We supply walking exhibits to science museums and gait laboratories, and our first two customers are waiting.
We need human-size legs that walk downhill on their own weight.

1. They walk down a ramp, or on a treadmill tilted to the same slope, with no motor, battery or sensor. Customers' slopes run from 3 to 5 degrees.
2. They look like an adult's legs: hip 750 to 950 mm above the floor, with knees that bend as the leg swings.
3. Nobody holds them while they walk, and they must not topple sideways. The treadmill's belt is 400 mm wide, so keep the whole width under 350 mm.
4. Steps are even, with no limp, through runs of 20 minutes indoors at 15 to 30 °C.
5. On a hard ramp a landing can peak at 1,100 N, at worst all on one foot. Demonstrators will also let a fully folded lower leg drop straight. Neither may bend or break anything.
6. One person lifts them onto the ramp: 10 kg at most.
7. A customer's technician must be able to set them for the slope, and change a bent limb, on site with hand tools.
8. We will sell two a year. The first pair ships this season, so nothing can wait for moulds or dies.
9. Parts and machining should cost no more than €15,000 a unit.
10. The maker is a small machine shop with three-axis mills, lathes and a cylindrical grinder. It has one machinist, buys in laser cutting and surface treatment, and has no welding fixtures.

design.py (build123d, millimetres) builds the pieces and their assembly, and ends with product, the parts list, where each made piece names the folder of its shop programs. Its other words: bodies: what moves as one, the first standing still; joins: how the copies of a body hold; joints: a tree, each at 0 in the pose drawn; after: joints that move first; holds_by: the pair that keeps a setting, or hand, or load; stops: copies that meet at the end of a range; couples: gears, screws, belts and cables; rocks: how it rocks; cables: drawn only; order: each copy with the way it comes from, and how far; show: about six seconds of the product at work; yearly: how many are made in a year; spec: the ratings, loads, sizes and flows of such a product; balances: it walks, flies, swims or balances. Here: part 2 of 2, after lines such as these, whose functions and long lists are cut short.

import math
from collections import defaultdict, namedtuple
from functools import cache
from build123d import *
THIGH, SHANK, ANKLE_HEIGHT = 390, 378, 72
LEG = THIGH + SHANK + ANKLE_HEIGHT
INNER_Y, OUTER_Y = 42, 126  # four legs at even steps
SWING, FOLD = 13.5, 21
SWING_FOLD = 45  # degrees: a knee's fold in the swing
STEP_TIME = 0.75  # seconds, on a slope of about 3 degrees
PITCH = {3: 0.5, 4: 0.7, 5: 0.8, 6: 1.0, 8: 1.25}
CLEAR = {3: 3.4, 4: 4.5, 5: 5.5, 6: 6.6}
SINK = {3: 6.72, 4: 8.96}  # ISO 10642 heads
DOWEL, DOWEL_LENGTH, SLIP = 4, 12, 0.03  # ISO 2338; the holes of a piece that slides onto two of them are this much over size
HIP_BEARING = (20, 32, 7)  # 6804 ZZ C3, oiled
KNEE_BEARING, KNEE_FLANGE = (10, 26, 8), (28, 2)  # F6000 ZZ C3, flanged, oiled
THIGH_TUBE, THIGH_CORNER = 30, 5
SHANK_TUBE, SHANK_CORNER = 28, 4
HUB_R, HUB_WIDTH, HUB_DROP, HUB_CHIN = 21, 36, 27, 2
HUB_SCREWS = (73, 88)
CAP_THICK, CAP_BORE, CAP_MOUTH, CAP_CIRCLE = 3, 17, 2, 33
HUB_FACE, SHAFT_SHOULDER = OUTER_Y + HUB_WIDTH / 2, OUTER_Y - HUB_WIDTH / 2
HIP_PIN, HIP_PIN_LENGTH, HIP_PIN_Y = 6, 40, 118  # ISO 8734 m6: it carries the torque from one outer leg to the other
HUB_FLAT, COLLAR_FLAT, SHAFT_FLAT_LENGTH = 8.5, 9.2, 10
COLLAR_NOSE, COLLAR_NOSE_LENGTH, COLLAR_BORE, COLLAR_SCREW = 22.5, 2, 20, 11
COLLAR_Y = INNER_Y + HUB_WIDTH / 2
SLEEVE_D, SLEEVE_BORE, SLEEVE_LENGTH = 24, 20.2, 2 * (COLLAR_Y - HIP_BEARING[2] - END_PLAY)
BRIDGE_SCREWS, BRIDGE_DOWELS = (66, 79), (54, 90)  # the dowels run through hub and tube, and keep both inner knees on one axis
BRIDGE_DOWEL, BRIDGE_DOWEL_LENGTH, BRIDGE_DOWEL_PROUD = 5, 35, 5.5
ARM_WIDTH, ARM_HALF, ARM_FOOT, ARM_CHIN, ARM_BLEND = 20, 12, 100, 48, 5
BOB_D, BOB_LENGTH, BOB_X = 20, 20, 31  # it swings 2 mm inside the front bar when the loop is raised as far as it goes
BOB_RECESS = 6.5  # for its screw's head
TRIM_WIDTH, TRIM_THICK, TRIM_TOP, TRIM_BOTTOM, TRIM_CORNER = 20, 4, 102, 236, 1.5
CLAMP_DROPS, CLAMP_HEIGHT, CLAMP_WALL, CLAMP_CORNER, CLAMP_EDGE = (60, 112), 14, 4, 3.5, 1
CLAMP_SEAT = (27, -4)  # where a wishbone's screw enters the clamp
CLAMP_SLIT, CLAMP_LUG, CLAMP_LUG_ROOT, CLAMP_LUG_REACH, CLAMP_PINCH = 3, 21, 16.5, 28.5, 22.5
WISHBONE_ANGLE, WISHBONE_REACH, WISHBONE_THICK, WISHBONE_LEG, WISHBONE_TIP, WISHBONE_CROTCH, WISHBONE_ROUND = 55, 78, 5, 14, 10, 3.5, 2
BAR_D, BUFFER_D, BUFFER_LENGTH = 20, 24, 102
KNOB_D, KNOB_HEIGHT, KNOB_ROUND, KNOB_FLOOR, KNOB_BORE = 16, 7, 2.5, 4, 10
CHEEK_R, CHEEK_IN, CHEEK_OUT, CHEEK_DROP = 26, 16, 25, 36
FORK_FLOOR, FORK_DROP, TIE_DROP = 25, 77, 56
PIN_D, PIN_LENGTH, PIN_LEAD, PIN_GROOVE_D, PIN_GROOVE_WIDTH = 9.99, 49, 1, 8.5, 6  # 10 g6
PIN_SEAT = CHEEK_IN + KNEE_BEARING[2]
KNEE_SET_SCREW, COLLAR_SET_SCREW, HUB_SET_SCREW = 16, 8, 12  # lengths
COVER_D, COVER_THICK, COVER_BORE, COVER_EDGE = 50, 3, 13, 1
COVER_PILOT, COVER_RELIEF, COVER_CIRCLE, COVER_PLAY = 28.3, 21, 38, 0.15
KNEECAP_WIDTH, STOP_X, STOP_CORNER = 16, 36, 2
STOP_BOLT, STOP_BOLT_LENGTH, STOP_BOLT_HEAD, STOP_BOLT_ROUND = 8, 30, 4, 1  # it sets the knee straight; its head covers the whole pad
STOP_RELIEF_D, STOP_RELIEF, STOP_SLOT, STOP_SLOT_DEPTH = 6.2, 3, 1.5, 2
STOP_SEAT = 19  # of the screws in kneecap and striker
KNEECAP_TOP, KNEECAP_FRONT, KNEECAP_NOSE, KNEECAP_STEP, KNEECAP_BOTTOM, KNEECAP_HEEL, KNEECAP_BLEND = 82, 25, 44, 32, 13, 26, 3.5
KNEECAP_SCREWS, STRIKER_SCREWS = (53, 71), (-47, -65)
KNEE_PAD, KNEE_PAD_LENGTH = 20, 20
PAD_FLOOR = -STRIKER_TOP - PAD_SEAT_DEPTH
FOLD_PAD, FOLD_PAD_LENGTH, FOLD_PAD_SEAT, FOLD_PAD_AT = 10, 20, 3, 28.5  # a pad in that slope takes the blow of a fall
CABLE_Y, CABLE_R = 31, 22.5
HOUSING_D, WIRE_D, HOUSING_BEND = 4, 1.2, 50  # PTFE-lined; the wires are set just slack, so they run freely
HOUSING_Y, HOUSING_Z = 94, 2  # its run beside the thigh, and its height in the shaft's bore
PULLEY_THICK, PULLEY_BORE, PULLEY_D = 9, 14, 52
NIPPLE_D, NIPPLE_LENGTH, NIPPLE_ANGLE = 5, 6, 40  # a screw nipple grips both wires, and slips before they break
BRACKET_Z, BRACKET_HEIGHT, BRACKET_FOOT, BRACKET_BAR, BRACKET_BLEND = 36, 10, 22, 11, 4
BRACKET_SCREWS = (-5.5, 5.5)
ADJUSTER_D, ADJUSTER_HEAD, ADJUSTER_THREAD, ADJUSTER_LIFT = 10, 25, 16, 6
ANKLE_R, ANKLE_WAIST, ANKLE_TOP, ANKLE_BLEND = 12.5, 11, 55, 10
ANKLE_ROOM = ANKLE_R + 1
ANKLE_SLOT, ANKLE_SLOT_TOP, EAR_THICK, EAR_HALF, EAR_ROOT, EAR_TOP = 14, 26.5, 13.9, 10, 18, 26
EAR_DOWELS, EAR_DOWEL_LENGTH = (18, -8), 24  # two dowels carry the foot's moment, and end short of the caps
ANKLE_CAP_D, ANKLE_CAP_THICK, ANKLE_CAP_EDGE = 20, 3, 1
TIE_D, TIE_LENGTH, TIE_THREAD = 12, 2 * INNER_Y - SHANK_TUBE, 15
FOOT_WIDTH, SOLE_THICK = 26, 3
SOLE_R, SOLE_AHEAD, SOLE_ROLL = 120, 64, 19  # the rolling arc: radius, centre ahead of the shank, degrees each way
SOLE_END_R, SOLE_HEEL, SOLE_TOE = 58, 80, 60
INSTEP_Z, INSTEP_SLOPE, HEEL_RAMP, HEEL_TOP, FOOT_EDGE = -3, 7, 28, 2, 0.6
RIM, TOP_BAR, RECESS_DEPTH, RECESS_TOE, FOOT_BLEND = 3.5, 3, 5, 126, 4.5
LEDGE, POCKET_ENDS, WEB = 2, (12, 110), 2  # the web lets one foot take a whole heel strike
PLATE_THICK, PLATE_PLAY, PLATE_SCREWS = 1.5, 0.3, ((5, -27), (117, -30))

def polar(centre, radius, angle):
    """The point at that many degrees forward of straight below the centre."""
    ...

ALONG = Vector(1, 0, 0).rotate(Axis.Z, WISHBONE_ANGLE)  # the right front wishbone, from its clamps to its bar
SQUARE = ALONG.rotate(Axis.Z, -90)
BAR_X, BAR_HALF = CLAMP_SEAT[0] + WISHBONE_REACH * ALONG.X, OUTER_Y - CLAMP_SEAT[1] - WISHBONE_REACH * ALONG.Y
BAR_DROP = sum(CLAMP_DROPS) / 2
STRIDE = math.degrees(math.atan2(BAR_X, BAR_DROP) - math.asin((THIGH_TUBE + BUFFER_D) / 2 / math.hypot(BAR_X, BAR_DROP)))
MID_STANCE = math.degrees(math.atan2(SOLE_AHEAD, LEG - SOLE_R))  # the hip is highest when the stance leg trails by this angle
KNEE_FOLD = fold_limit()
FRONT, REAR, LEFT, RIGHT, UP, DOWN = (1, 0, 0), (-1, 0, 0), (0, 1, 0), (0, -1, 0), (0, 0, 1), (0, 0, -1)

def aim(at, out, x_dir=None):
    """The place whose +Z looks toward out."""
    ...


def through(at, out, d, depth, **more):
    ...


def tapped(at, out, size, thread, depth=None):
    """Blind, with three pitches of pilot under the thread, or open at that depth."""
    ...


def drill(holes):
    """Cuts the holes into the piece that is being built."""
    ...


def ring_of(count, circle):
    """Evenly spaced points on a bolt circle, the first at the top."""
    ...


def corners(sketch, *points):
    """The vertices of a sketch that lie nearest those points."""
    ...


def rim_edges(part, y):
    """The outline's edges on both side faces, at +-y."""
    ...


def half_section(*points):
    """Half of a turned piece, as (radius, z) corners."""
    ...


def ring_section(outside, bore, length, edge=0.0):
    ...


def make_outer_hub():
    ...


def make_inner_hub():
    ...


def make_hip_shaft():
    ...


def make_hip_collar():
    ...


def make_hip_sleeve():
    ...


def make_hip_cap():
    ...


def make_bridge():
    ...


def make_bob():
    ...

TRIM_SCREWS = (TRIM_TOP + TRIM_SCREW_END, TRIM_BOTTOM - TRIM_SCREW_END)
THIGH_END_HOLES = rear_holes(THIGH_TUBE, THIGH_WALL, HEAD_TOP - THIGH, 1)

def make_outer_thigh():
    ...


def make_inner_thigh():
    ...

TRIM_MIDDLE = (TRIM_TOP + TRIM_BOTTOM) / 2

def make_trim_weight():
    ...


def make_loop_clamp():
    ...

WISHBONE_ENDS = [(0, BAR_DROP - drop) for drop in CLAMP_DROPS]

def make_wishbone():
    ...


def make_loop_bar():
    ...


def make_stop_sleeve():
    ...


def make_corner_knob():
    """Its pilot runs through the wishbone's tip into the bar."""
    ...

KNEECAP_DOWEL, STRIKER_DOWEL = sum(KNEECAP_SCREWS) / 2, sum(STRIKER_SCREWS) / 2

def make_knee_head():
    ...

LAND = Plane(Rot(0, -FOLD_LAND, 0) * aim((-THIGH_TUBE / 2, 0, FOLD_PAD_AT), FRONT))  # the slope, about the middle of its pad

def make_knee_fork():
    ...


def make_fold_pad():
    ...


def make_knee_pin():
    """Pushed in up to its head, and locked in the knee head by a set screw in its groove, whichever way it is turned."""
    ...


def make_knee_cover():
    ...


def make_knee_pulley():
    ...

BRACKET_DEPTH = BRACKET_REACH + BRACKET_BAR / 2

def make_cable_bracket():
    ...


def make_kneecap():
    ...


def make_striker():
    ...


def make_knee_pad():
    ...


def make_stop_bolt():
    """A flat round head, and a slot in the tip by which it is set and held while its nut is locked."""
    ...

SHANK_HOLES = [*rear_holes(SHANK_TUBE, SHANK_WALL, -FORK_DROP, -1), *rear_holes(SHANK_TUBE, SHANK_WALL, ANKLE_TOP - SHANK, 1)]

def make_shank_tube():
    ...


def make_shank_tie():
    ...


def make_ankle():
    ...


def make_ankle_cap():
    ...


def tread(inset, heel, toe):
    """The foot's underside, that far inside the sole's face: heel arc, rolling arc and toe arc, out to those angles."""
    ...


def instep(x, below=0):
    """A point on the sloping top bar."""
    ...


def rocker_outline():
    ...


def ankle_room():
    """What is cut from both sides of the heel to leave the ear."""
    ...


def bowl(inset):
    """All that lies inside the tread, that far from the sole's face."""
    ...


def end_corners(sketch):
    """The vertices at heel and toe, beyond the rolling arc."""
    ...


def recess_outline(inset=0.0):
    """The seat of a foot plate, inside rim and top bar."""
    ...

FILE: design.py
def pocket_outline():
    """The hollow on each side of the rocker's web; a ledge all round carries the plates."""
    heel, toe = POCKET_ENDS
    shoulder = instep(heel + ANKLE_R, TOP_BAR + LEDGE)
    with BuildSketch(Plane.XZ) as outline:
        Polygon((heel, -LEG), (toe, -LEG), instep(toe, TOP_BAR + LEDGE), shoulder, (heel, -ANKLE_ROOM - RIM - LEDGE), align=None)
        add(bowl(SOLE_THICK + RIM + LEDGE), mode=Mode.INTERSECT)
        fillet(end_corners(outline) + corners(outline, shoulder), FOOT_BLEND + 1)
    return outline.sketch


RECESS_Y = FOOT_WIDTH / 2 - RECESS_DEPTH
ROCKER_HOLES = [
    through((0, -EAR_THICK / 2, 0), RIGHT, CLEAR[6], EAR_THICK),
    *[through((0, -EAR_THICK / 2, z), RIGHT, DOWEL + SLIP, EAR_THICK, ream=EAR_THICK) for z in EAR_DOWELS],
    *[tapped((x, s * RECESS_Y, z), (0, s, 0), 3, RECESS_Y, RECESS_Y) for x, z in PLATE_SCREWS for s in (-1, 1)],
]


@cache
def make_rocker():
    with BuildPart() as rocker:
        extrude(rocker_outline(), amount=FOOT_WIDTH / 2, both=True)
        chamfer(rim_edges(rocker, FOOT_WIDTH / 2), FOOT_EDGE)
        for s in (-1, 1):
            extrude(Pos(0, s * WEB / 2, 0) * pocket_outline(), amount=FOOT_WIDTH, dir=(0, s, 0), mode=Mode.SUBTRACT)
            extrude(Pos(0, s * RECESS_Y, 0) * (Plane.XZ * recess_outline()), amount=FOOT_WIDTH, dir=(0, s, 0), mode=Mode.SUBTRACT)
            extrude(Pos(0, s * EAR_THICK / 2, 0) * ankle_room(), amount=FOOT_WIDTH, dir=(0, s, 0), mode=Mode.SUBTRACT)
        drill(ROCKER_HOLES)
    return rocker.part


@cache
def make_foot_plate():
    with BuildPart() as plate:
        extrude(recess_outline(PLATE_PLAY), amount=PLATE_THICK)
        with Locations(*PLATE_SCREWS):
            Hole(CLEAR[3] / 2)
    return plate.part


@cache
def make_sole():
    outside, heel, toe = tread(0, SOLE_HEEL, SOLE_TOE)
    inside, heel_in, toe_in = tread(SOLE_THICK, SOLE_HEEL, SOLE_TOE)
    with BuildPart() as sole:
        with BuildSketch(Plane.XZ):
            with BuildLine():
                add([outside, inside])
                Line(heel, heel_in)
                Line(toe, toe_in)
            make_face()
        extrude(amount=FOOT_WIDTH / 2, both=True)
    return sole.part


# ---------------------------------------------------------------- bought parts

def socket(top, key, depth):
    """Cuts a hexagon socket into the screw that is being built."""
    with BuildSketch(Plane.XY.offset(top)) as hexagon:
        RegularPolygon(key / 2, 6, major_radius=False)
    extrude(hexagon.sketch, amount=-depth, mode=Mode.SUBTRACT)


def screw_tip(d, length):
    return [(0, -length), (0.38 * d, -length), (d / 2, 0.12 * d - length)]


@cache
def make_cap_screw(d, length):
    head, key = {4: (7, 3), 5: (8.5, 4), 6: (10, 5)}[d]
    with BuildPart() as screw:
        revolve(half_section(*screw_tip(d, length), (d / 2, 0), (head / 2, 0), (head / 2, 0.9 * d), (head / 2 - 0.1 * d, d), (0, d)), Axis.Z)
        socket(d, key, 0.55 * d)
    return screw.part


@cache
def make_button_screw(d, length):
    head, height, key = {3: (5.7, 1.65, 2), 4: (7.6, 2.2, 2.5), 5: (9.5, 2.75, 3), 6: (10.5, 3.3, 4)}[d]
    with BuildPart() as screw:
        with BuildSketch(Plane.XZ):
            with BuildLine():
                Polyline((0.7 * key, height), (0, height), *screw_tip(d, length), (d / 2, 0), (head / 2, 0), (head / 2, 0.15 * height))
                RadiusArc((head / 2, 0.15 * height), (0.7 * key, height), -0.6 * head)
            make_face()
        revolve(axis=Axis.Z)
        socket(height, key, 0.6 * height)
    return screw.part


@cache
def make_countersunk_screw(d, length):
    with BuildPart() as screw:
        revolve(half_section(*screw_tip(d, length), (d / 2, (d - SINK[d]) / 2), (SINK[d] / 2, 0), (0, 0)), Axis.Z)
        socket(0, {3: 2, 4: 2.5}[d], 0.44 * d)
    return screw.part


@cache
def make_set_screw(d, length):
    with BuildPart() as screw:
        revolve(half_section(*screw_tip(d, length), (d / 2, 0), (0, 0)), Axis.Z)
        socket(0, d / 2, 0.47 * d)
    return screw.part


def hexagon(flats, height):
    """Adds a hexagon with chamfered corners, standing on z = 0."""
    with BuildSketch() as outline:
        RegularPolygon(flats / 2, 6, major_radius=False, rotation=30)
    extrude(outline.sketch, amount=height)
    r, c = flats / 2, 0.06 * flats
    revolve(half_section((0, 0), (r, 0), (r + 2 * c, 1.5 * c), (r + 2 * c, height - 1.5 * c), (r, height), (0, height)), Axis.Z, mode=Mode.INTERSECT)


@cache
def make_thin_nut(d):
    with BuildPart() as nut:
        hexagon({6: 10, 8: 13}[d], d / 2)
        Hole(d / 2)
    return nut.part


@cache
def make_dome_nut():
    with BuildPart() as nut:
        hexagon(10, 4.8)
        Cylinder(4.75, 7.25, align=(Align.CENTER, Align.CENTER, Align.MIN))
        with Locations((0, 0, 7.25)):
            Sphere(4.75)
        Hole(3, 7.2)
    return nut.part


@cache
def make_dowel(d, length):
    with BuildPart() as dowel:
        revolve(ring_section(d, 0, length, 0.1 * d), Axis.Z)
    return dowel.part


@cache
def make_bearing_ring(bearing, outer, flange=None):
    bore, outside, width = bearing
    split = bore + 0.32 * (outside - bore)
    with BuildPart() as ring:
        revolve(ring_section(outside, split + 0.6, width, 0.3) if outer else ring_section(split, bore, width), Axis.Z)
        if flange:
            revolve(Pos(0, 0, width - flange[1]) * ring_section(flange[0], split + 0.6, flange[1]), Axis.Z)
    return ring.part


@cache
def make_cable_adjuster():
    r, seat = ADJUSTER_D / 2, HOUSING_D / 2 + 0.15
    with BuildPart() as adjuster:
        revolve(half_section((1.25, -ADJUSTER_THREAD), (3, -ADJUSTER_THREAD), (3, 0), (r, 0), (r, ADJUSTER_HEAD - 1), (r - 1, ADJUSTER_HEAD),
                             (seat, ADJUSTER_HEAD), (seat, ADJUSTER_HEAD / 2), (1.25, ADJUSTER_HEAD / 2)), Axis.Z)
    return adjuster.part


@cache
def make_cable_nipple():
    with BuildPart() as nipple:
        revolve(ring_section(NIPPLE_D - 0.1, 0, NIPPLE_LENGTH, 0.3), Axis.Z)
    return nipple.part


# ---------------------------------------------------------------- where each copy lies, and the order in which it goes on

PLACES, BODIES, JOINS = defaultdict(list), defaultdict(list), []
HIP = Pos(0, 0, LEG)
TURNED = Rot(0, 0, 180)


class Link:
    """Places copies in one link's frame, and notes each in its body and in a list of steps."""

    def __init__(self, body, frame, steps):
        self.body, self.frame, self.steps = body, frame, steps

    def place(self, piece, at=Location()):
        PLACES[piece].append(self.frame * at)
        name = f"{piece}-{len(PLACES[piece])}"
        BODIES[self.body].append(name)
        return name

    def step(self, names, way=None, travel=40):
        self.steps.append({"put": names, **({"from": self.way(way), "travel": travel} if way else {})})
        return names[0]

    def put(self, piece, at=Location(), way=None, travel=40):
        return self.step([self.place(piece, at)], way, travel)

    def screw(self, piece, points, out, travel=40):
        return self.step([self.place(piece, aim(p, out)) for p in points], out, travel)

    def join(self, other, name, way, travel):
        self.steps.append({"group": name, "steps": other.steps})
        self.step([f"@{name}"], way, travel)

    def way(self, way):
        return list((self.frame * Pos(way)).position - self.frame.position)

    def point(self, *at):
        return list((self.frame * Pos(at)).position)


def across(y, s):
    """The place of a turned piece at y, with its +Z toward side s and its +Y up."""
    return aim((0, y, 0), (0, s, 0), (-s, 0, 0))


def build_foot(body, frame):
    foot = Link(body, frame, [])
    rocker = foot.put("Rocker")
    JOINS.append([foot.put("Sole", way=DOWN), rocker, "glue"])
    for s in (-1, 1):
        foot.put("Foot plate", aim((0, s * RECESS_Y + (s + 1) * PLATE_THICK / 2, 0), RIGHT), (0, s, 0), 15)
        foot.screw("Foot plate screw", [(x, s * (RECESS_Y + PLATE_THICK), z) for x, z in PLATE_SCREWS], (0, s, 0), 15)
    return foot


def build_leg(name, y):
    """One whole leg, built on its knee fork."""
    side, outer, steps = int(math.copysign(1, y)), abs(y) == OUTER_Y, []
    outward, inward = (0, side, 0), (0, -side, 0)
    thigh = Link("outer thighs" if outer else "inner thighs", HIP * Rot(0, 0 if outer else SWING, 0) * Pos(0, y, 0), steps)
    head = Link(thigh.body, thigh.frame * Pos(0, 0, -THIGH), [])
    knee = Link(thigh.body, head.frame, steps)
    shank = Link(f"{name.split()[0]} shank" if outer else "inner shanks", knee.frame * Rot(0, 0 if outer else FOLD, 0), steps)
    ankle = Link(shank.body, shank.frame * Pos(0, 0, -SHANK), steps)

    # Shank
    fork = shank.put("Knee fork")
    for s in (-1, 1):
        rings = [shank.place("Knee bearing outer ring", across(s * CHEEK_IN, s)), knee.place("Knee bearing inner ring", across(s * CHEEK_IN, s))]
        JOINS.append([shank.step(rings, (0, s, 0), 15), fork, "press"])
    JOINS.append([shank.put("Stop dowel", aim((SHANK_TUBE / 2 - DOWEL_LENGTH / 2, 0, STRIKER_DOWEL), FRONT), FRONT, 15), fork, "press"])
    striker = shank.put("Striker", way=FRONT)
    shank.screw("Stop screw", [(STOP_SEAT, 0, z) for z in STRIKER_SCREWS], FRONT)
    JOINS.append([shank.put("Knee pad", Pos(STOP_X, 0, PAD_FLOOR), UP), striker, "glue"])
    JOINS.append([shank.put("Fold pad", LAND.location * Pos(0, 0, FOLD_PAD / 2 - FOLD_PAD_SEAT), LAND.z_dir), fork, "glue"])
    shank.put("Shank tube", way=DOWN)
    ankle_block = ankle.put("Ankle", way=DOWN)
    shank.screw("Shank screw", [h.at for h in SHANK_HOLES], REAR, 20)
    ankle.join(build_foot(shank.body, ankle.frame), f"{name} foot", DOWN, 50)
    for z in EAR_DOWELS:
        JOINS.append([ankle.put("Ankle dowel", aim((0, -EAR_DOWEL_LENGTH / 2, z), LEFT), outward), ankle_block, "press"])
    if outer:
        for s in (-1, 1):
            ankle.put("Ankle cap", across(s * SHANK_TUBE / 2, s), (0, s, 0), 15)
        ankle.screw("Ankle bolt", [(0, side * (SHANK_TUBE / 2 + ANKLE_CAP_THICK), 0)], outward, 50)
        ankle.screw("Dome nut", [(0, -side * (SHANK_TUBE / 2 + ANKLE_CAP_THICK), 0)], inward, 15)

    # Knee head with its stop
    knee_head = head.put("Knee head")
    JOINS.append([head.put("Stop dowel", aim((THIGH_TUBE / 2 - DOWEL_LENGTH / 2, 0, KNEECAP_DOWEL), FRONT), FRONT, 15), knee_head, "press"])
    head.put("Kneecap", way=FRONT)
    head.screw("Stop screw", [(STOP_SEAT, 0, z) for z in KNEECAP_SCREWS], FRONT)
    head.screw("Stop bolt", [(STOP_X, 0, PAD_FLOOR + KNEE_PAD_LENGTH + STOP_BOLT_HEAD)], DOWN, 50)
    head.screw("Stop nut", [(STOP_X, 0, KNEECAP_STEP)], UP, 20)
    for s in (side,) if outer else (-1, 1):  # button heads close the threads that no cable bracket uses
        head.screw("Blanking screw", [(x, s * THIGH_TUBE / 2, BRACKET_Z) for x in BRACKET_SCREWS], (0, s, 0), 15)
    knee.join(head, f"{name} knee head", UP, 60)
    knee.put("Knee pin", aim((0, side * PIN_SEAT, 0), outward), outward, 60)
    knee.screw("Knee set screw", [(-PIN_GROOVE_D / 2 - KNEE_SET_SCREW, 0, 0)], REAR, 30)
    for s in (-1, 1):
        pulley = outer and s == -side
        shank.put("Knee pulley" if pulley else "Knee cover", across(s * CHEEK_OUT, s), (0, s, 0), 15)
        face = CHEEK_OUT + (PULLEY_THICK if pulley else COVER_THICK)
        shank.screw("Pulley screw" if pulley else "Cover screw", [(x, s * face, z) for x, z in ring_of(3, COVER_CIRCLE)], (0, s, 0), 25)
    if outer:
        x, z = polar((0, 0), CABLE_R, NIPPLE_ANGLE)
        shank.screw("Cable nipple", [(x, -side * (CABLE_Y - NIPPLE_LENGTH / 2), z)], inward, 15)
        knee.put("Cable bracket", Pos(0, -side * THIGH_TUBE / 2, BRACKET_Z) * (TURNED if side > 0 else Location()), inward, 30)
        knee.screw("Bracket screw", [(x, -side * (THIGH_TUBE / 2 + BRACKET_DEPTH), BRACKET_Z) for x in BRACKET_SCREWS], inward)
        top = BRACKET_Z + BRACKET_HEIGHT / 2
        knee.screw("Adjuster nut", [(s * CABLE_R, -side * CABLE_Y, top) for s in (-1, 1)], UP, 20)
        knee.screw("Cable adjuster", [(s * CABLE_R, -side * CABLE_Y, top + ADJUSTER_LIFT) for s in (-1, 1)], UP, 25)

    # Thigh
    tube = thigh.put("Outer thigh" if outer else "Inner thigh", way=UP)
    thigh.screw("Thigh screw", [h.at for h in THIGH_END_HOLES], REAR, 20)
    for drop in reversed(CLAMP_DROPS) if outer else ():
        JOINS.append([thigh.put("Loop clamp", Pos(0, 0, -drop) * Rot(180 * (side > 0), 0, 0), UP, drop), tube, "clamp"])
        thigh.screw("Pinch screw", [(CLAMP_LUG, -side * CLAMP_PINCH, -drop)], FRONT, 30)
    hip_hub = thigh.put("Outer hub" if outer else "Inner hub", TURNED if side > 0 else Location(), UP, 80)
    JOINS.append([tube, hip_hub, "glue"])
    for drop in () if outer else BRIDGE_DOWELS:
        tip = Pos(0, 0, -drop) * across(-side * (THIGH_TUBE / 2 + BRIDGE_DOWEL_PROUD), side)
        JOINS.append([thigh.put("Bridge dowel", tip, outward), hip_hub, "press"])
    for s in (-1, 1):
        if outer:
            thigh.screw("Hub screw", [(0, s * THIGH_TUBE / 2, -drop) for drop in HUB_SCREWS], (0, s, 0), 15)
        else:
            thigh.put("Trim weight", Pos(0, 0, -TRIM_MIDDLE) * across(s * THIGH_TUBE / 2, s), (0, s, 0), 15)
            thigh.screw("Trim screw", [(0, s * (THIGH_TUBE / 2 + TRIM_THICK), -drop) for drop in TRIM_SCREWS], (0, s, 0), 15)
    if not outer:
        seat = across(side * (HUB_WIDTH / 2 - HIP_BEARING[2]), side)
        rings = [thigh.place("Hip bearing outer ring", seat), Link("outer thighs", thigh.frame, []).place("Hip bearing inner ring", seat)]
        JOINS.append([thigh.step(rings, outward, 15), hip_hub, "press"])
    return thigh, hip_hub


def build_loop(hip):
    """At each end: the right wishbone, the bar, then the left wishbone. Their pilots bring the four clamps level."""
    for end, name in ((1, "front"), (-1, "rear")):
        for s in (-1, 1):
            out, along = Vector(end * SQUARE.X, -s * SQUARE.Y), Vector(end * ALONG.X, -s * ALONG.Y)
            root = Vector(end * CLAMP_SEAT[0], s * (OUTER_Y - CLAMP_SEAT[1]), -BAR_DROP)
            face = root + out * WISHBONE_THICK
            hip.put("Wishbone", aim(root, out, along), out, 20)
            hip.screw("Wishbone screw", [face + Vector(0, 0, z) for _, z in WISHBONE_ENDS], out, 25)
            if s < 0:
                bar = Link(hip.body, HIP * Pos(end * BAR_X, 0, -BAR_DROP), [])
                rod = bar.put("Loop bar", TURNED if end < 0 else Location())
                JOINS.append([bar.put("Stop sleeve", across(-BUFFER_LENGTH / 2, 1), LEFT, 140), rod, "glue"])
                hip.join(bar, f"{name} bar", DOWN, 25)
            hip.put("Corner knob", aim(face + along * WISHBONE_REACH, out), out, 15)
            hip.screw("Corner screw", [face + along * WISHBONE_REACH + out * KNOB_FLOOR], out, 25)


def build_walker():
    """The hip shaft takes the inner legs from each end, then the outer legs, then the loop."""
    hip = Link("outer thighs", HIP, [])
    inner = Link("inner thighs", HIP * Rot(0, SWING, 0), hip.steps)
    shanks = Link("inner shanks", inner.frame * Pos(0, 0, -THIGH) * Rot(0, FOLD, 0), hip.steps)
    shaft = hip.put("Hip shaft", across(0, 1))
    hip.put("Hip sleeve", across(-SLEEVE_LENGTH / 2, 1), LEFT, 210)
    for s, name in ((-1, "right inner"), (1, "left inner")):
        out = (0, s, 0)
        hip.join(build_leg(name, s * INNER_Y)[0], f"{name} leg", out, 160)
        if s < 0:
            inner.put("Bridge", way=LEFT)
            inner.put("Bob", aim((BOB_X, 0, -ARM_CHIN), DOWN), DOWN)
            inner.screw("Bob screw", [(BOB_X, 0, BOB_RECESS - ARM_CHIN - BOB_LENGTH)], DOWN)
            shanks.step([shanks.place("Shank tie", Pos(0, 0, -drop) * across(-TIE_LENGTH / 2, 1)) for drop in (TIE_DROP, SHANK)], LEFT)
        face = s * (INNER_Y + SHANK_TUBE / 2)
        inner.screw("Bridge screw", [(0, s * (INNER_Y + THIGH_TUBE / 2), -drop) for drop in BRIDGE_SCREWS], out, 50)
        shanks.screw("Tie screw", [(0, face, -TIE_DROP)], out, 50)
        shanks.put("Ankle cap", Pos(0, 0, -SHANK) * across(face, s), out, 15)
        shanks.screw("Ankle bolt", [(0, face + s * ANKLE_CAP_THICK, -SHANK)], out, 50)
    for s, name in ((-1, "right outer"), (1, "left outer")):
        out, end = (0, s, 0), s * HUB_FACE
        hip.put("Hip collar", across(s * COLLAR_Y, s), out, 100)
        hip.screw("Collar set screw", [(0, s * (COLLAR_Y + COLLAR_SCREW), COLLAR_FLAT + COLLAR_SET_SCREW)], UP, 15)
        leg, outer_hub = build_leg(name, s * OUTER_Y)
        hip.join(leg, f"{name} leg", out, 60)
        # Each leg returns to the end on which it was reamed. Its hub is still free to turn while the pin's tapered tip finds the hole.
        pin = hip.put("Hip pin", aim((-HIP_PIN_LENGTH / 2, s * HIP_PIN_Y, 0), FRONT), FRONT, 50)
        JOINS.extend([pin, piece, "press"] for piece in (outer_hub, shaft))
        hip.screw("Hub set screw", [(0, s * OUTER_Y, HUB_FLAT + HUB_SET_SCREW)], UP, 20)
        hip.put("Hip cap", across(end, s), out, 15)
        hip.screw("Cap screw", [(x, end + s * CAP_THICK, z) for x, z in ring_of(4, CAP_CIRCLE)], out, 15)
    build_loop(hip)
    return hip.steps


def cable_way(end):
    """From the right knee's front or rear adjuster up into the hip shaft, half a turn round its mate, and down to the other adjuster on the left."""
    foot, pair, bend = OUTER_Y - CABLE_Y, HOUSING_D / 2 + 0.3, (HOUSING_Y - HOUSING_BEND, LEG + HOUSING_Z - HOUSING_BEND)
    socket_z = LEG - THIGH + BRACKET_Z + BRACKET_HEIGHT / 2 + ADJUSTER_LIFT + ADJUSTER_HEAD / 2
    rise = [((CABLE_R, foot, socket_z), 90), ((CABLE_R, foot, socket_z + 2 * ADJUSTER_HEAD), 90), ((CABLE_R, HOUSING_Y, bend[1] - 2 * HOUSING_BEND), 90),
            *[((pair, *polar(bend, HOUSING_BEND, angle)), angle) for angle in (90, 120, 150, 180)]]
    right = [([end * x, -y, z], [0, *polar((0, 0), 1, 270 - angle)]) for (x, y, z), angle in rise]
    left = [([-x, -y, z], [0, across_y, -up]) for (x, y, z), (_, across_y, up) in reversed(right)]
    turn = [(polar((0, LEG + HOUSING_Z), end * pair, 180 + angle), bend[0] * angle / 90) for angle in (-45, 0, 45)]
    return [["outer thighs", at, way] for at, way in (*right, *[([x, y, z], LEFT) for (x, z), y in turn], *left)]


def pulley_wrap(side, end):
    """The bare wire: out of its adjuster, round the pulley's groove, to the nipple."""
    y = side * (OUTER_Y - CABLE_Y)
    wrap = [("outer thighs", angle) for angle in ((90,) if end > 0 else (-90, -50, -10))] + [("left shank" if side > 0 else "right shank", NIPPLE_ANGLE)]
    points = [["outer thighs", [end * CABLE_R, y, LEG - THIGH + BRACKET_Z], DOWN]]
    for body, angle in wrap:
        (x, z), (dx, dz) = polar((0, LEG - THIGH), CABLE_R, angle), polar((0, 0), 1, angle - end * 90)
        points.append([body, [x, y, z], [dx, 0, dz]])
    return points


def bowden(end):
    """The housing, and the wire in it that runs from one shank to the other."""
    start = [[body, at, [-v for v in way]] for body, at, way in reversed(pulley_wrap(-1, end))]
    return [{"d": HOUSING_D, "finish": "dark grey plastic", "through": cable_way(end)},
            {"d": WIRE_D, "finish": "stainless steel", "through": [*start, *cable_way(end), *pulley_wrap(1, -end)]}]


def pose(outer, inner, outer_knees, inner_knee, share):
    """One instant of the gait: how far each pair of thighs trails the hip, how far its knees are folded, and the share of a step until then."""
    move = {"rock": outer, "hip": SWING + outer - inner, "right knee": outer_knees * SWING_FOLD, "inner knee": inner_knee * SWING_FOLD - FOLD}
    return {"move": move, "seconds": share * STEP_TIME, "steady": True}


def gait():
    """Four strides. The stance leg rolls over its soles while the other folds, swings through, straightens and lands at the loop's angle."""
    mid, q = MID_STANCE, STRIDE / 4
    on_outer = [pose(mid - q, mid + q, 0, 0.8, 0.25), pose(mid, mid - 2 * q, 0, 1, 0.25), pose(mid + q / 2, mid + q / 2 - STRIDE, 0, 0.4, 0.15),
                pose(mid + q, mid + q - STRIDE, 0, 0, 0.15), pose(mid + 2 * q, mid - 2 * q, 0, 0, 0.2)]
    on_inner = [pose(mid + k * q, mid - k * q, fold, 0, share) for k, fold, share in ((1.5, 0.7, 0.15), (1, 1, 0.15), (0.5, 0.6, 0.15), (0, 0, 0.2), (-2, 0, 0.35))]
    return 4 * [*on_outer, *on_inner]


ORDER = build_walker()

if __name__ == "__main__":
    assembly = Compound(children=[
        *[at * make_hip_shaft() for at in PLACES["Hip shaft"]],  # Hip shaft
        *[at * make_hip_sleeve() for at in PLACES["Hip sleeve"]],  # Hip sleeve
        *[at * make_hip_collar() for at in PLACES["Hip collar"]],  # Hip collar
        *[at * make_hip_cap() for at in PLACES["Hip cap"]],  # Hip cap
        *[at * make_outer_hub() for at in PLACES["Outer hub"]],  # Outer hub
        *[at * make_inner_hub() for at in PLACES["Inner hub"]],  # Inner hub
        *[at * make_bridge() for at in PLACES["Bridge"]],  # Bridge
        *[at * make_bob() for at in PLACES["Bob"]],  # Bob
        *[at * make_outer_thigh() for at in PLACES["Outer thigh"]],  # Outer thigh
        *[at * make_inner_thigh() for at in PLACES["Inner thigh"]],  # Inner thigh
        *[at * make_trim_weight() for at in PLACES["Trim weight"]],  # Trim weight
        *[at * make_loop_clamp() for at in PLACES["Loop clamp"]],  # Loop clamp
        *[at * make_wishbone() for at in PLACES["Wishbone"]],  # Wishbone
        *[at * make_loop_bar() for at in PLACES["Loop bar"]],  # Loop bar
        *[at * make_corner_knob() for at in PLACES["Corner knob"]],  # Corner knob
        *[at * make_stop_sleeve() for at in PLACES["Stop sleeve"]],  # Stop sleeve
        *[at * make_knee_head() for at in PLACES["Knee head"]],  # Knee head
        *[at * make_knee_fork() for at in PLACES["Knee fork"]],  # Knee fork
        *[at * make_knee_pin() for at in PLACES["Knee pin"]],  # Knee pin
        *[at * make_fold_pad() for at in PLACES["Fold pad"]],  # Fold pad
        *[at * make_knee_cover() for at in PLACES["Knee cover"]],  # Knee cover
        *[at * make_knee_pulley() for at in PLACES["Knee pulley"]],  # Knee pulley
        *[at * make_cable_bracket() for at in PLACES["Cable bracket"]],  # Cable bracket
        *[at * make_kneecap() for at in PLACES["Kneecap"]],  # Kneecap
        *[at * make_striker() for at in PLACES["Striker"]],  # Striker
        *[at * make_knee_pad() for at in PLACES["Knee pad"]],  # Knee pad
        *[at * make_shank_tube() for at in PLACES["Shank tube"]],  # Shank tube
        *[at * make_shank_tie() for at in PLACES["Shank tie"]],  # Shank tie
        *[at * make_ankle() for at in PLACES["Ankle"]],  # Ankle
        *[at * make_ankle_cap() for at in PLACES["Ankle cap"]],  # Ankle cap
        *[at * make_rocker() for at in PLACES["Rocker"]],  # Rocker
        *[at * make_foot_plate() for at in PLACES["Foot plate"]],  # Foot plate
        *[at * make_sole() for at in PLACES["Sole"]],  # Sole
        *[at * make_bearing_ring(HIP_BEARING, True) for at in PLACES["Hip bearing outer ring"]],  # Hip bearing outer ring
        *[at * make_bearing_ring(HIP_BEARING, False) for at in PLACES["Hip bearing inner ring"]],  # Hip bearing inner ring
        *[at * make_bearing_ring(KNEE_BEARING, True, KNEE_FLANGE) for at in PLACES["Knee bearing outer ring"]],  # Knee bearing outer ring
        *[at * make_bearing_ring(KNEE_BEARING, False) for at in PLACES["Knee bearing inner ring"]],  # Knee bearing inner ring
        *[at * make_cable_adjuster() for at in PLACES["Cable adjuster"]],  # Cable adjuster
        *[at * make_cable_nipple() for at in PLACES["Cable nipple"]],  # Cable nipple

        *[at * make_dowel(DOWEL, DOWEL_LENGTH) for at in PLACES["Stop dowel"]],  # Stop dowel
        *[at * make_dowel(DOWEL, EAR_DOWEL_LENGTH) for at in PLACES["Ankle dowel"]],  # Ankle dowel
        *[at * make_dowel(BRIDGE_DOWEL, BRIDGE_DOWEL_LENGTH) for at in PLACES["Bridge dowel"]],  # Bridge dowel
        *[at * make_dowel(HIP_PIN, HIP_PIN_LENGTH) for at in PLACES["Hip pin"]],  # Hip pin
        *[at * make_stop_bolt() for at in PLACES["Stop bolt"]],  # Stop bolt
        *[at * make_cap_screw(5, 16) for at in PLACES["Stop screw"]],  # Stop screw
        *[at * make_cap_screw(5, 35) for at in PLACES["Pinch screw"]],  # Pinch screw
        *[at * make_cap_screw(6, 25) for at in PLACES["Bob screw"]],  # Bob screw
        *[at * make_cap_screw(4, 30) for at in PLACES["Bracket screw"]],  # Bracket screw
        *[at * make_cap_screw(6, 40) for at in PLACES["Ankle bolt"]],  # Ankle bolt
        *[at * make_button_screw(3, 8) for at in PLACES["Foot plate screw"]],  # Foot plate screw
        *[at * make_button_screw(4, 6) for at in PLACES["Blanking screw"]],  # Blanking screw
        *[at * make_button_screw(5, 8) for at in PLACES["Shank screw"]],  # Shank screw
        *[at * make_button_screw(5, 10) for at in PLACES["Thigh screw"]],  # Thigh screw
        *[at * make_button_screw(5, 16) for at in PLACES["Wishbone screw"]],  # Wishbone screw
        *[at * make_button_screw(5, 40) for at in PLACES["Bridge screw"]],  # Bridge screw
        *[at * make_button_screw(6, 40) for at in PLACES["Tie screw"]],  # Tie screw
        *[at * make_button_screw(5, 20) for at in PLACES["Corner screw"]],  # Corner screw
        *[at * make_countersunk_screw(3, 8) for at in PLACES["Trim screw"]],  # Trim screw
        *[at * make_countersunk_screw(3, 8) for at in PLACES["Cap screw"]],  # Cap screw
        *[at * make_countersunk_screw(3, 10) for at in PLACES["Cover screw"]],  # Cover screw
        *[at * make_countersunk_screw(3, 16) for at in PLACES["Pulley screw"]],  # Pulley screw
        *[at * make_countersunk_screw(4, 10) for at in PLACES["Hub screw"]],  # Hub screw
        *[at * make_set_screw(5, COLLAR_SET_SCREW) for at in PLACES["Collar set screw"]],  # Collar set screw
        *[at * make_set_screw(5, KNEE_SET_SCREW) for at in PLACES["Knee set screw"]],  # Knee set screw
        *[at * make_set_screw(6, HUB_SET_SCREW) for at in PLACES["Hub set screw"]],  # Hub set screw
        *[at * make_thin_nut(STOP_BOLT) for at in PLACES["Stop nut"]],  # Stop nut
        *[at * make_thin_nut(6) for at in PLACES["Adjuster nut"]],  # Adjuster nut
        *[at * make_dome_nut() for at in PLACES["Dome nut"]],  # Dome nut
    ])

ALUMINIUM, TUBE = "aluminium 6061-T6", "aluminium 6063-T6"
MADE = [
    (ALUMINIUM, "aluminium", ["Hip sleeve", "Hip collar", "Hip cap", "Outer hub", "Inner hub", "Bridge", "Loop clamp", "Wishbone",
                              "Loop bar", "Corner knob", "Knee head", "Knee fork", "Knee cover", "Knee pulley", "Cable bracket",
                              "Striker", "Ankle", "Ankle cap", "Rocker"]),
    ("aluminium 7075-T6", "aluminium", ["Kneecap"]),
    (TUBE, "aluminium", ["Outer thigh", "Inner thigh", "Shank tube"]),
    ("alloy steel 42CrMo4", "blackened steel", ["Hip shaft"]),  # bought quenched and tempered
    ("steel C45", "blackened steel", ["Knee pin"]),
    ("mild steel S235", "blackened steel", ["Trim weight", "Bob"]),
    ("stainless steel 303", "stainless steel", ["Stop bolt", "Shank tie"]),
    ("acetal (POM)", "black plastic", ["Foot plate"]),
    ("rubber FKM", "black rubber", ["Fold pad", "Knee pad"]),  # it gives back about a tenth of a blow
    ("rubber NR", "black rubber", ["Sole"]),
    ("rubber NR", "grey rubber", ["Stop sleeve"]),
]
STAINLESS = {
    "Stop dowel": "ISO2338 4x12", "Ankle dowel": "ISO2338 4x24", "Bridge dowel": "ISO2338 5x35", "Stop nut": "ISO4035 M8", "Adjuster nut": "ISO4035 M6", "Dome nut": "DIN1587 M6",
    "Bracket screw": "ISO4762 M4x30", "Blanking screw": "ISO7380 M4x6", "Stop screw": "ISO4762 M5x16", "Pinch screw": "ISO4762 M5x35", "Ankle bolt": "ISO4762 M6x40",
    "Foot plate screw": "ISO7380 M3x8", "Shank screw": "ISO7380 M5x8", "Thigh screw": "ISO7380 M5x10", "Bridge screw": "ISO7380 M5x40", "Tie screw": "ISO7380 M6x40",
    "Cap screw": "ISO10642 M3x8", "Cover screw": "ISO10642 M3x10", "Pulley screw": "ISO10642 M3x16", "Hub screw": "ISO10642 M4x10",
    "Collar set screw": "ISO4026 M5x8", "Knee set screw": "ISO4026 M5x16", "Hub set screw": "ISO4026 M6x12", "Corner screw": "ISO7380 M5x20",
}
THREADS = {name: {"threads": [{"male": male, "d": STOP_BOLT, "pitch": PITCH[STOP_BOLT], "from": start, "to": end}]} for name, male, start, end in (
    ("Stop bolt", True, [0, 0, -STOP_BOLT_LENGTH], [0, 0, -STOP_RELIEF]), ("Kneecap", False, [STOP_X, 0, KNEECAP_BOTTOM], [STOP_X, 0, KNEECAP_STEP]))}
TOE_OFF = MID_STANCE + STRIDE / 2
INNER_KNEE_AT = list((HIP * Rot(0, SWING, 0) * Pos(0, 0, -THIGH)).position)

product = {
    "name": "Passive walking legs",
    "yearly": 2,
    "pieces": {
        **{name: {"folder": name.lower().replace(" ", "_"), "material": material, "finish": finish, **THREADS.get(name, {})}
           for material, finish, names in MADE for name in names},
        **{name: {"bought": size, "finish": "stainless steel"} for name, size in STAINLESS.items()},
        "Wishbone screw": {"bought": "ISO7380 M5x16", "finish": "blackened steel"},
        "Bob screw": {"bought": "ISO4762 M6x25", "finish": "blackened steel"},
        "Trim screw": {"bought": "ISO10642 M3x8", "finish": "blackened steel"},
        "Hip pin": {"bought": "hardened dowel pin ISO 8734 6 x 40", "material": "bearing steel 100Cr6", "finish": "steel", "grams": 9},
        "Hip bearing outer ring": {"bought": "BEARING 6804"},
        "Hip bearing inner ring": {"bought": "BEARING 6804"},
        **{f"Knee bearing {ring} ring": {"bought": "flanged ball bearing F6000ZZ C3 10 x 26 x 8, flange 28 x 2", "material": "bearing steel 100Cr6", "finish": "steel", "grams": grams}
           for ring, grams in (("outer", 16), ("inner", 5))},
        "Cable adjuster": {"bought": "Bowden cable adjuster M6 for 4 mm housing", "material": ALUMINIUM, "finish": "aluminium", "grams": 6,
                           "threads": [{"male": True, "d": 6, "pitch": 1, "from": [0, 0, 0], "to": [0, 0, -ADJUSTER_THREAD]}]},
        "Cable nipple": {"bought": "Bowden screw nipple 5 x 6", "material": "brass C360", "finish": "brass", "grams": 1},
    },
    "bodies": dict(BODIES),
    "joins": JOINS,
    # The inner leg passes the outer pair with its knee folded. Knee stops and loop can nip a finger, so the walker is held by its hip.
    # The outer knees fold only once their legs trail and the inner leg has taken the weight.
    "joints": [
        {"name": "hip", "type": "hinge", "on": "outer thighs", "moves": "inner thighs", "at": [0, 0, LEG], "axis": RIGHT,
         "range": [SWING - STRIDE, SWING + STRIDE], "holds_by": "load", "after": {"inner knee": SWING_FOLD - FOLD}},
        {"name": "inner knee", "type": "hinge", "on": "inner thighs", "moves": "inner shanks", "at": INNER_KNEE_AT, "axis": LEFT,
         "range": [-FOLD, KNEE_FOLD - FOLD], "holds_by": "load"},
        {"name": "right knee", "type": "hinge", "on": "outer thighs", "moves": "right shank", "at": [0, -OUTER_Y, LEG - THIGH], "axis": LEFT,
         "range": [0, KNEE_FOLD], "holds_by": "load", "after": {"rock": TOE_OFF}},
        {"name": "left knee", "type": "hinge", "on": "outer thighs", "moves": "left shank", "at": [0, OUTER_Y, LEG - THIGH], "axis": LEFT,
         "range": [0, KNEE_FOLD], "holds_by": "load", "after": {"rock": TOE_OFF}},
    ],
    "stops": [
        {"joint": "hip", "at": SWING + STRIDE, "between": ["Inner thigh-1", "Stop sleeve-1"]},
        {"joint": "hip", "at": SWING - STRIDE, "between": ["Inner thigh-1", "Stop sleeve-2"]},
        *[stop for joint, leg, fold in (("inner knee", 1, FOLD), ("right knee", 3, 0), ("left knee", 4, 0)) for stop in (
            {"joint": joint, "at": -fold, "between": [f"Knee pad-{leg}", f"Stop bolt-{leg}"]},
            {"joint": joint, "at": KNEE_FOLD - fold, "between": [f"Fold pad-{leg}", f"Knee head-{leg}"]})],
    ],
    "couples": [{"follows": "left knee", "drive": "right knee", "ratio": 1, "cable": True}],
    # There is no supply, motor or sensor. The only cables are the two Bowden cables that keep the outer shanks in step.
    "cables": [*bowden(1), *bowden(-1)],
    "order": ORDER,
    "rocks": {"axis": LEFT, "centre": [SOLE_AHEAD, 0, SOLE_R], "range": [MID_STANCE - STRIDE / 2, TOE_OFF]},
    "show": gait(),
    "spec": {"grams": 8000, "size": [None, 2 * (OUTER_Y + CHEEK_OUT + COVER_THICK), LEG + HUB_R],
             "loads": [{"on": "Hip shaft-1", "newtons": 1100, "way": DOWN, "at": [0, 0, LEG]}]},
    "balances": True,  # only while it walks: at rest it is held or laid down
}
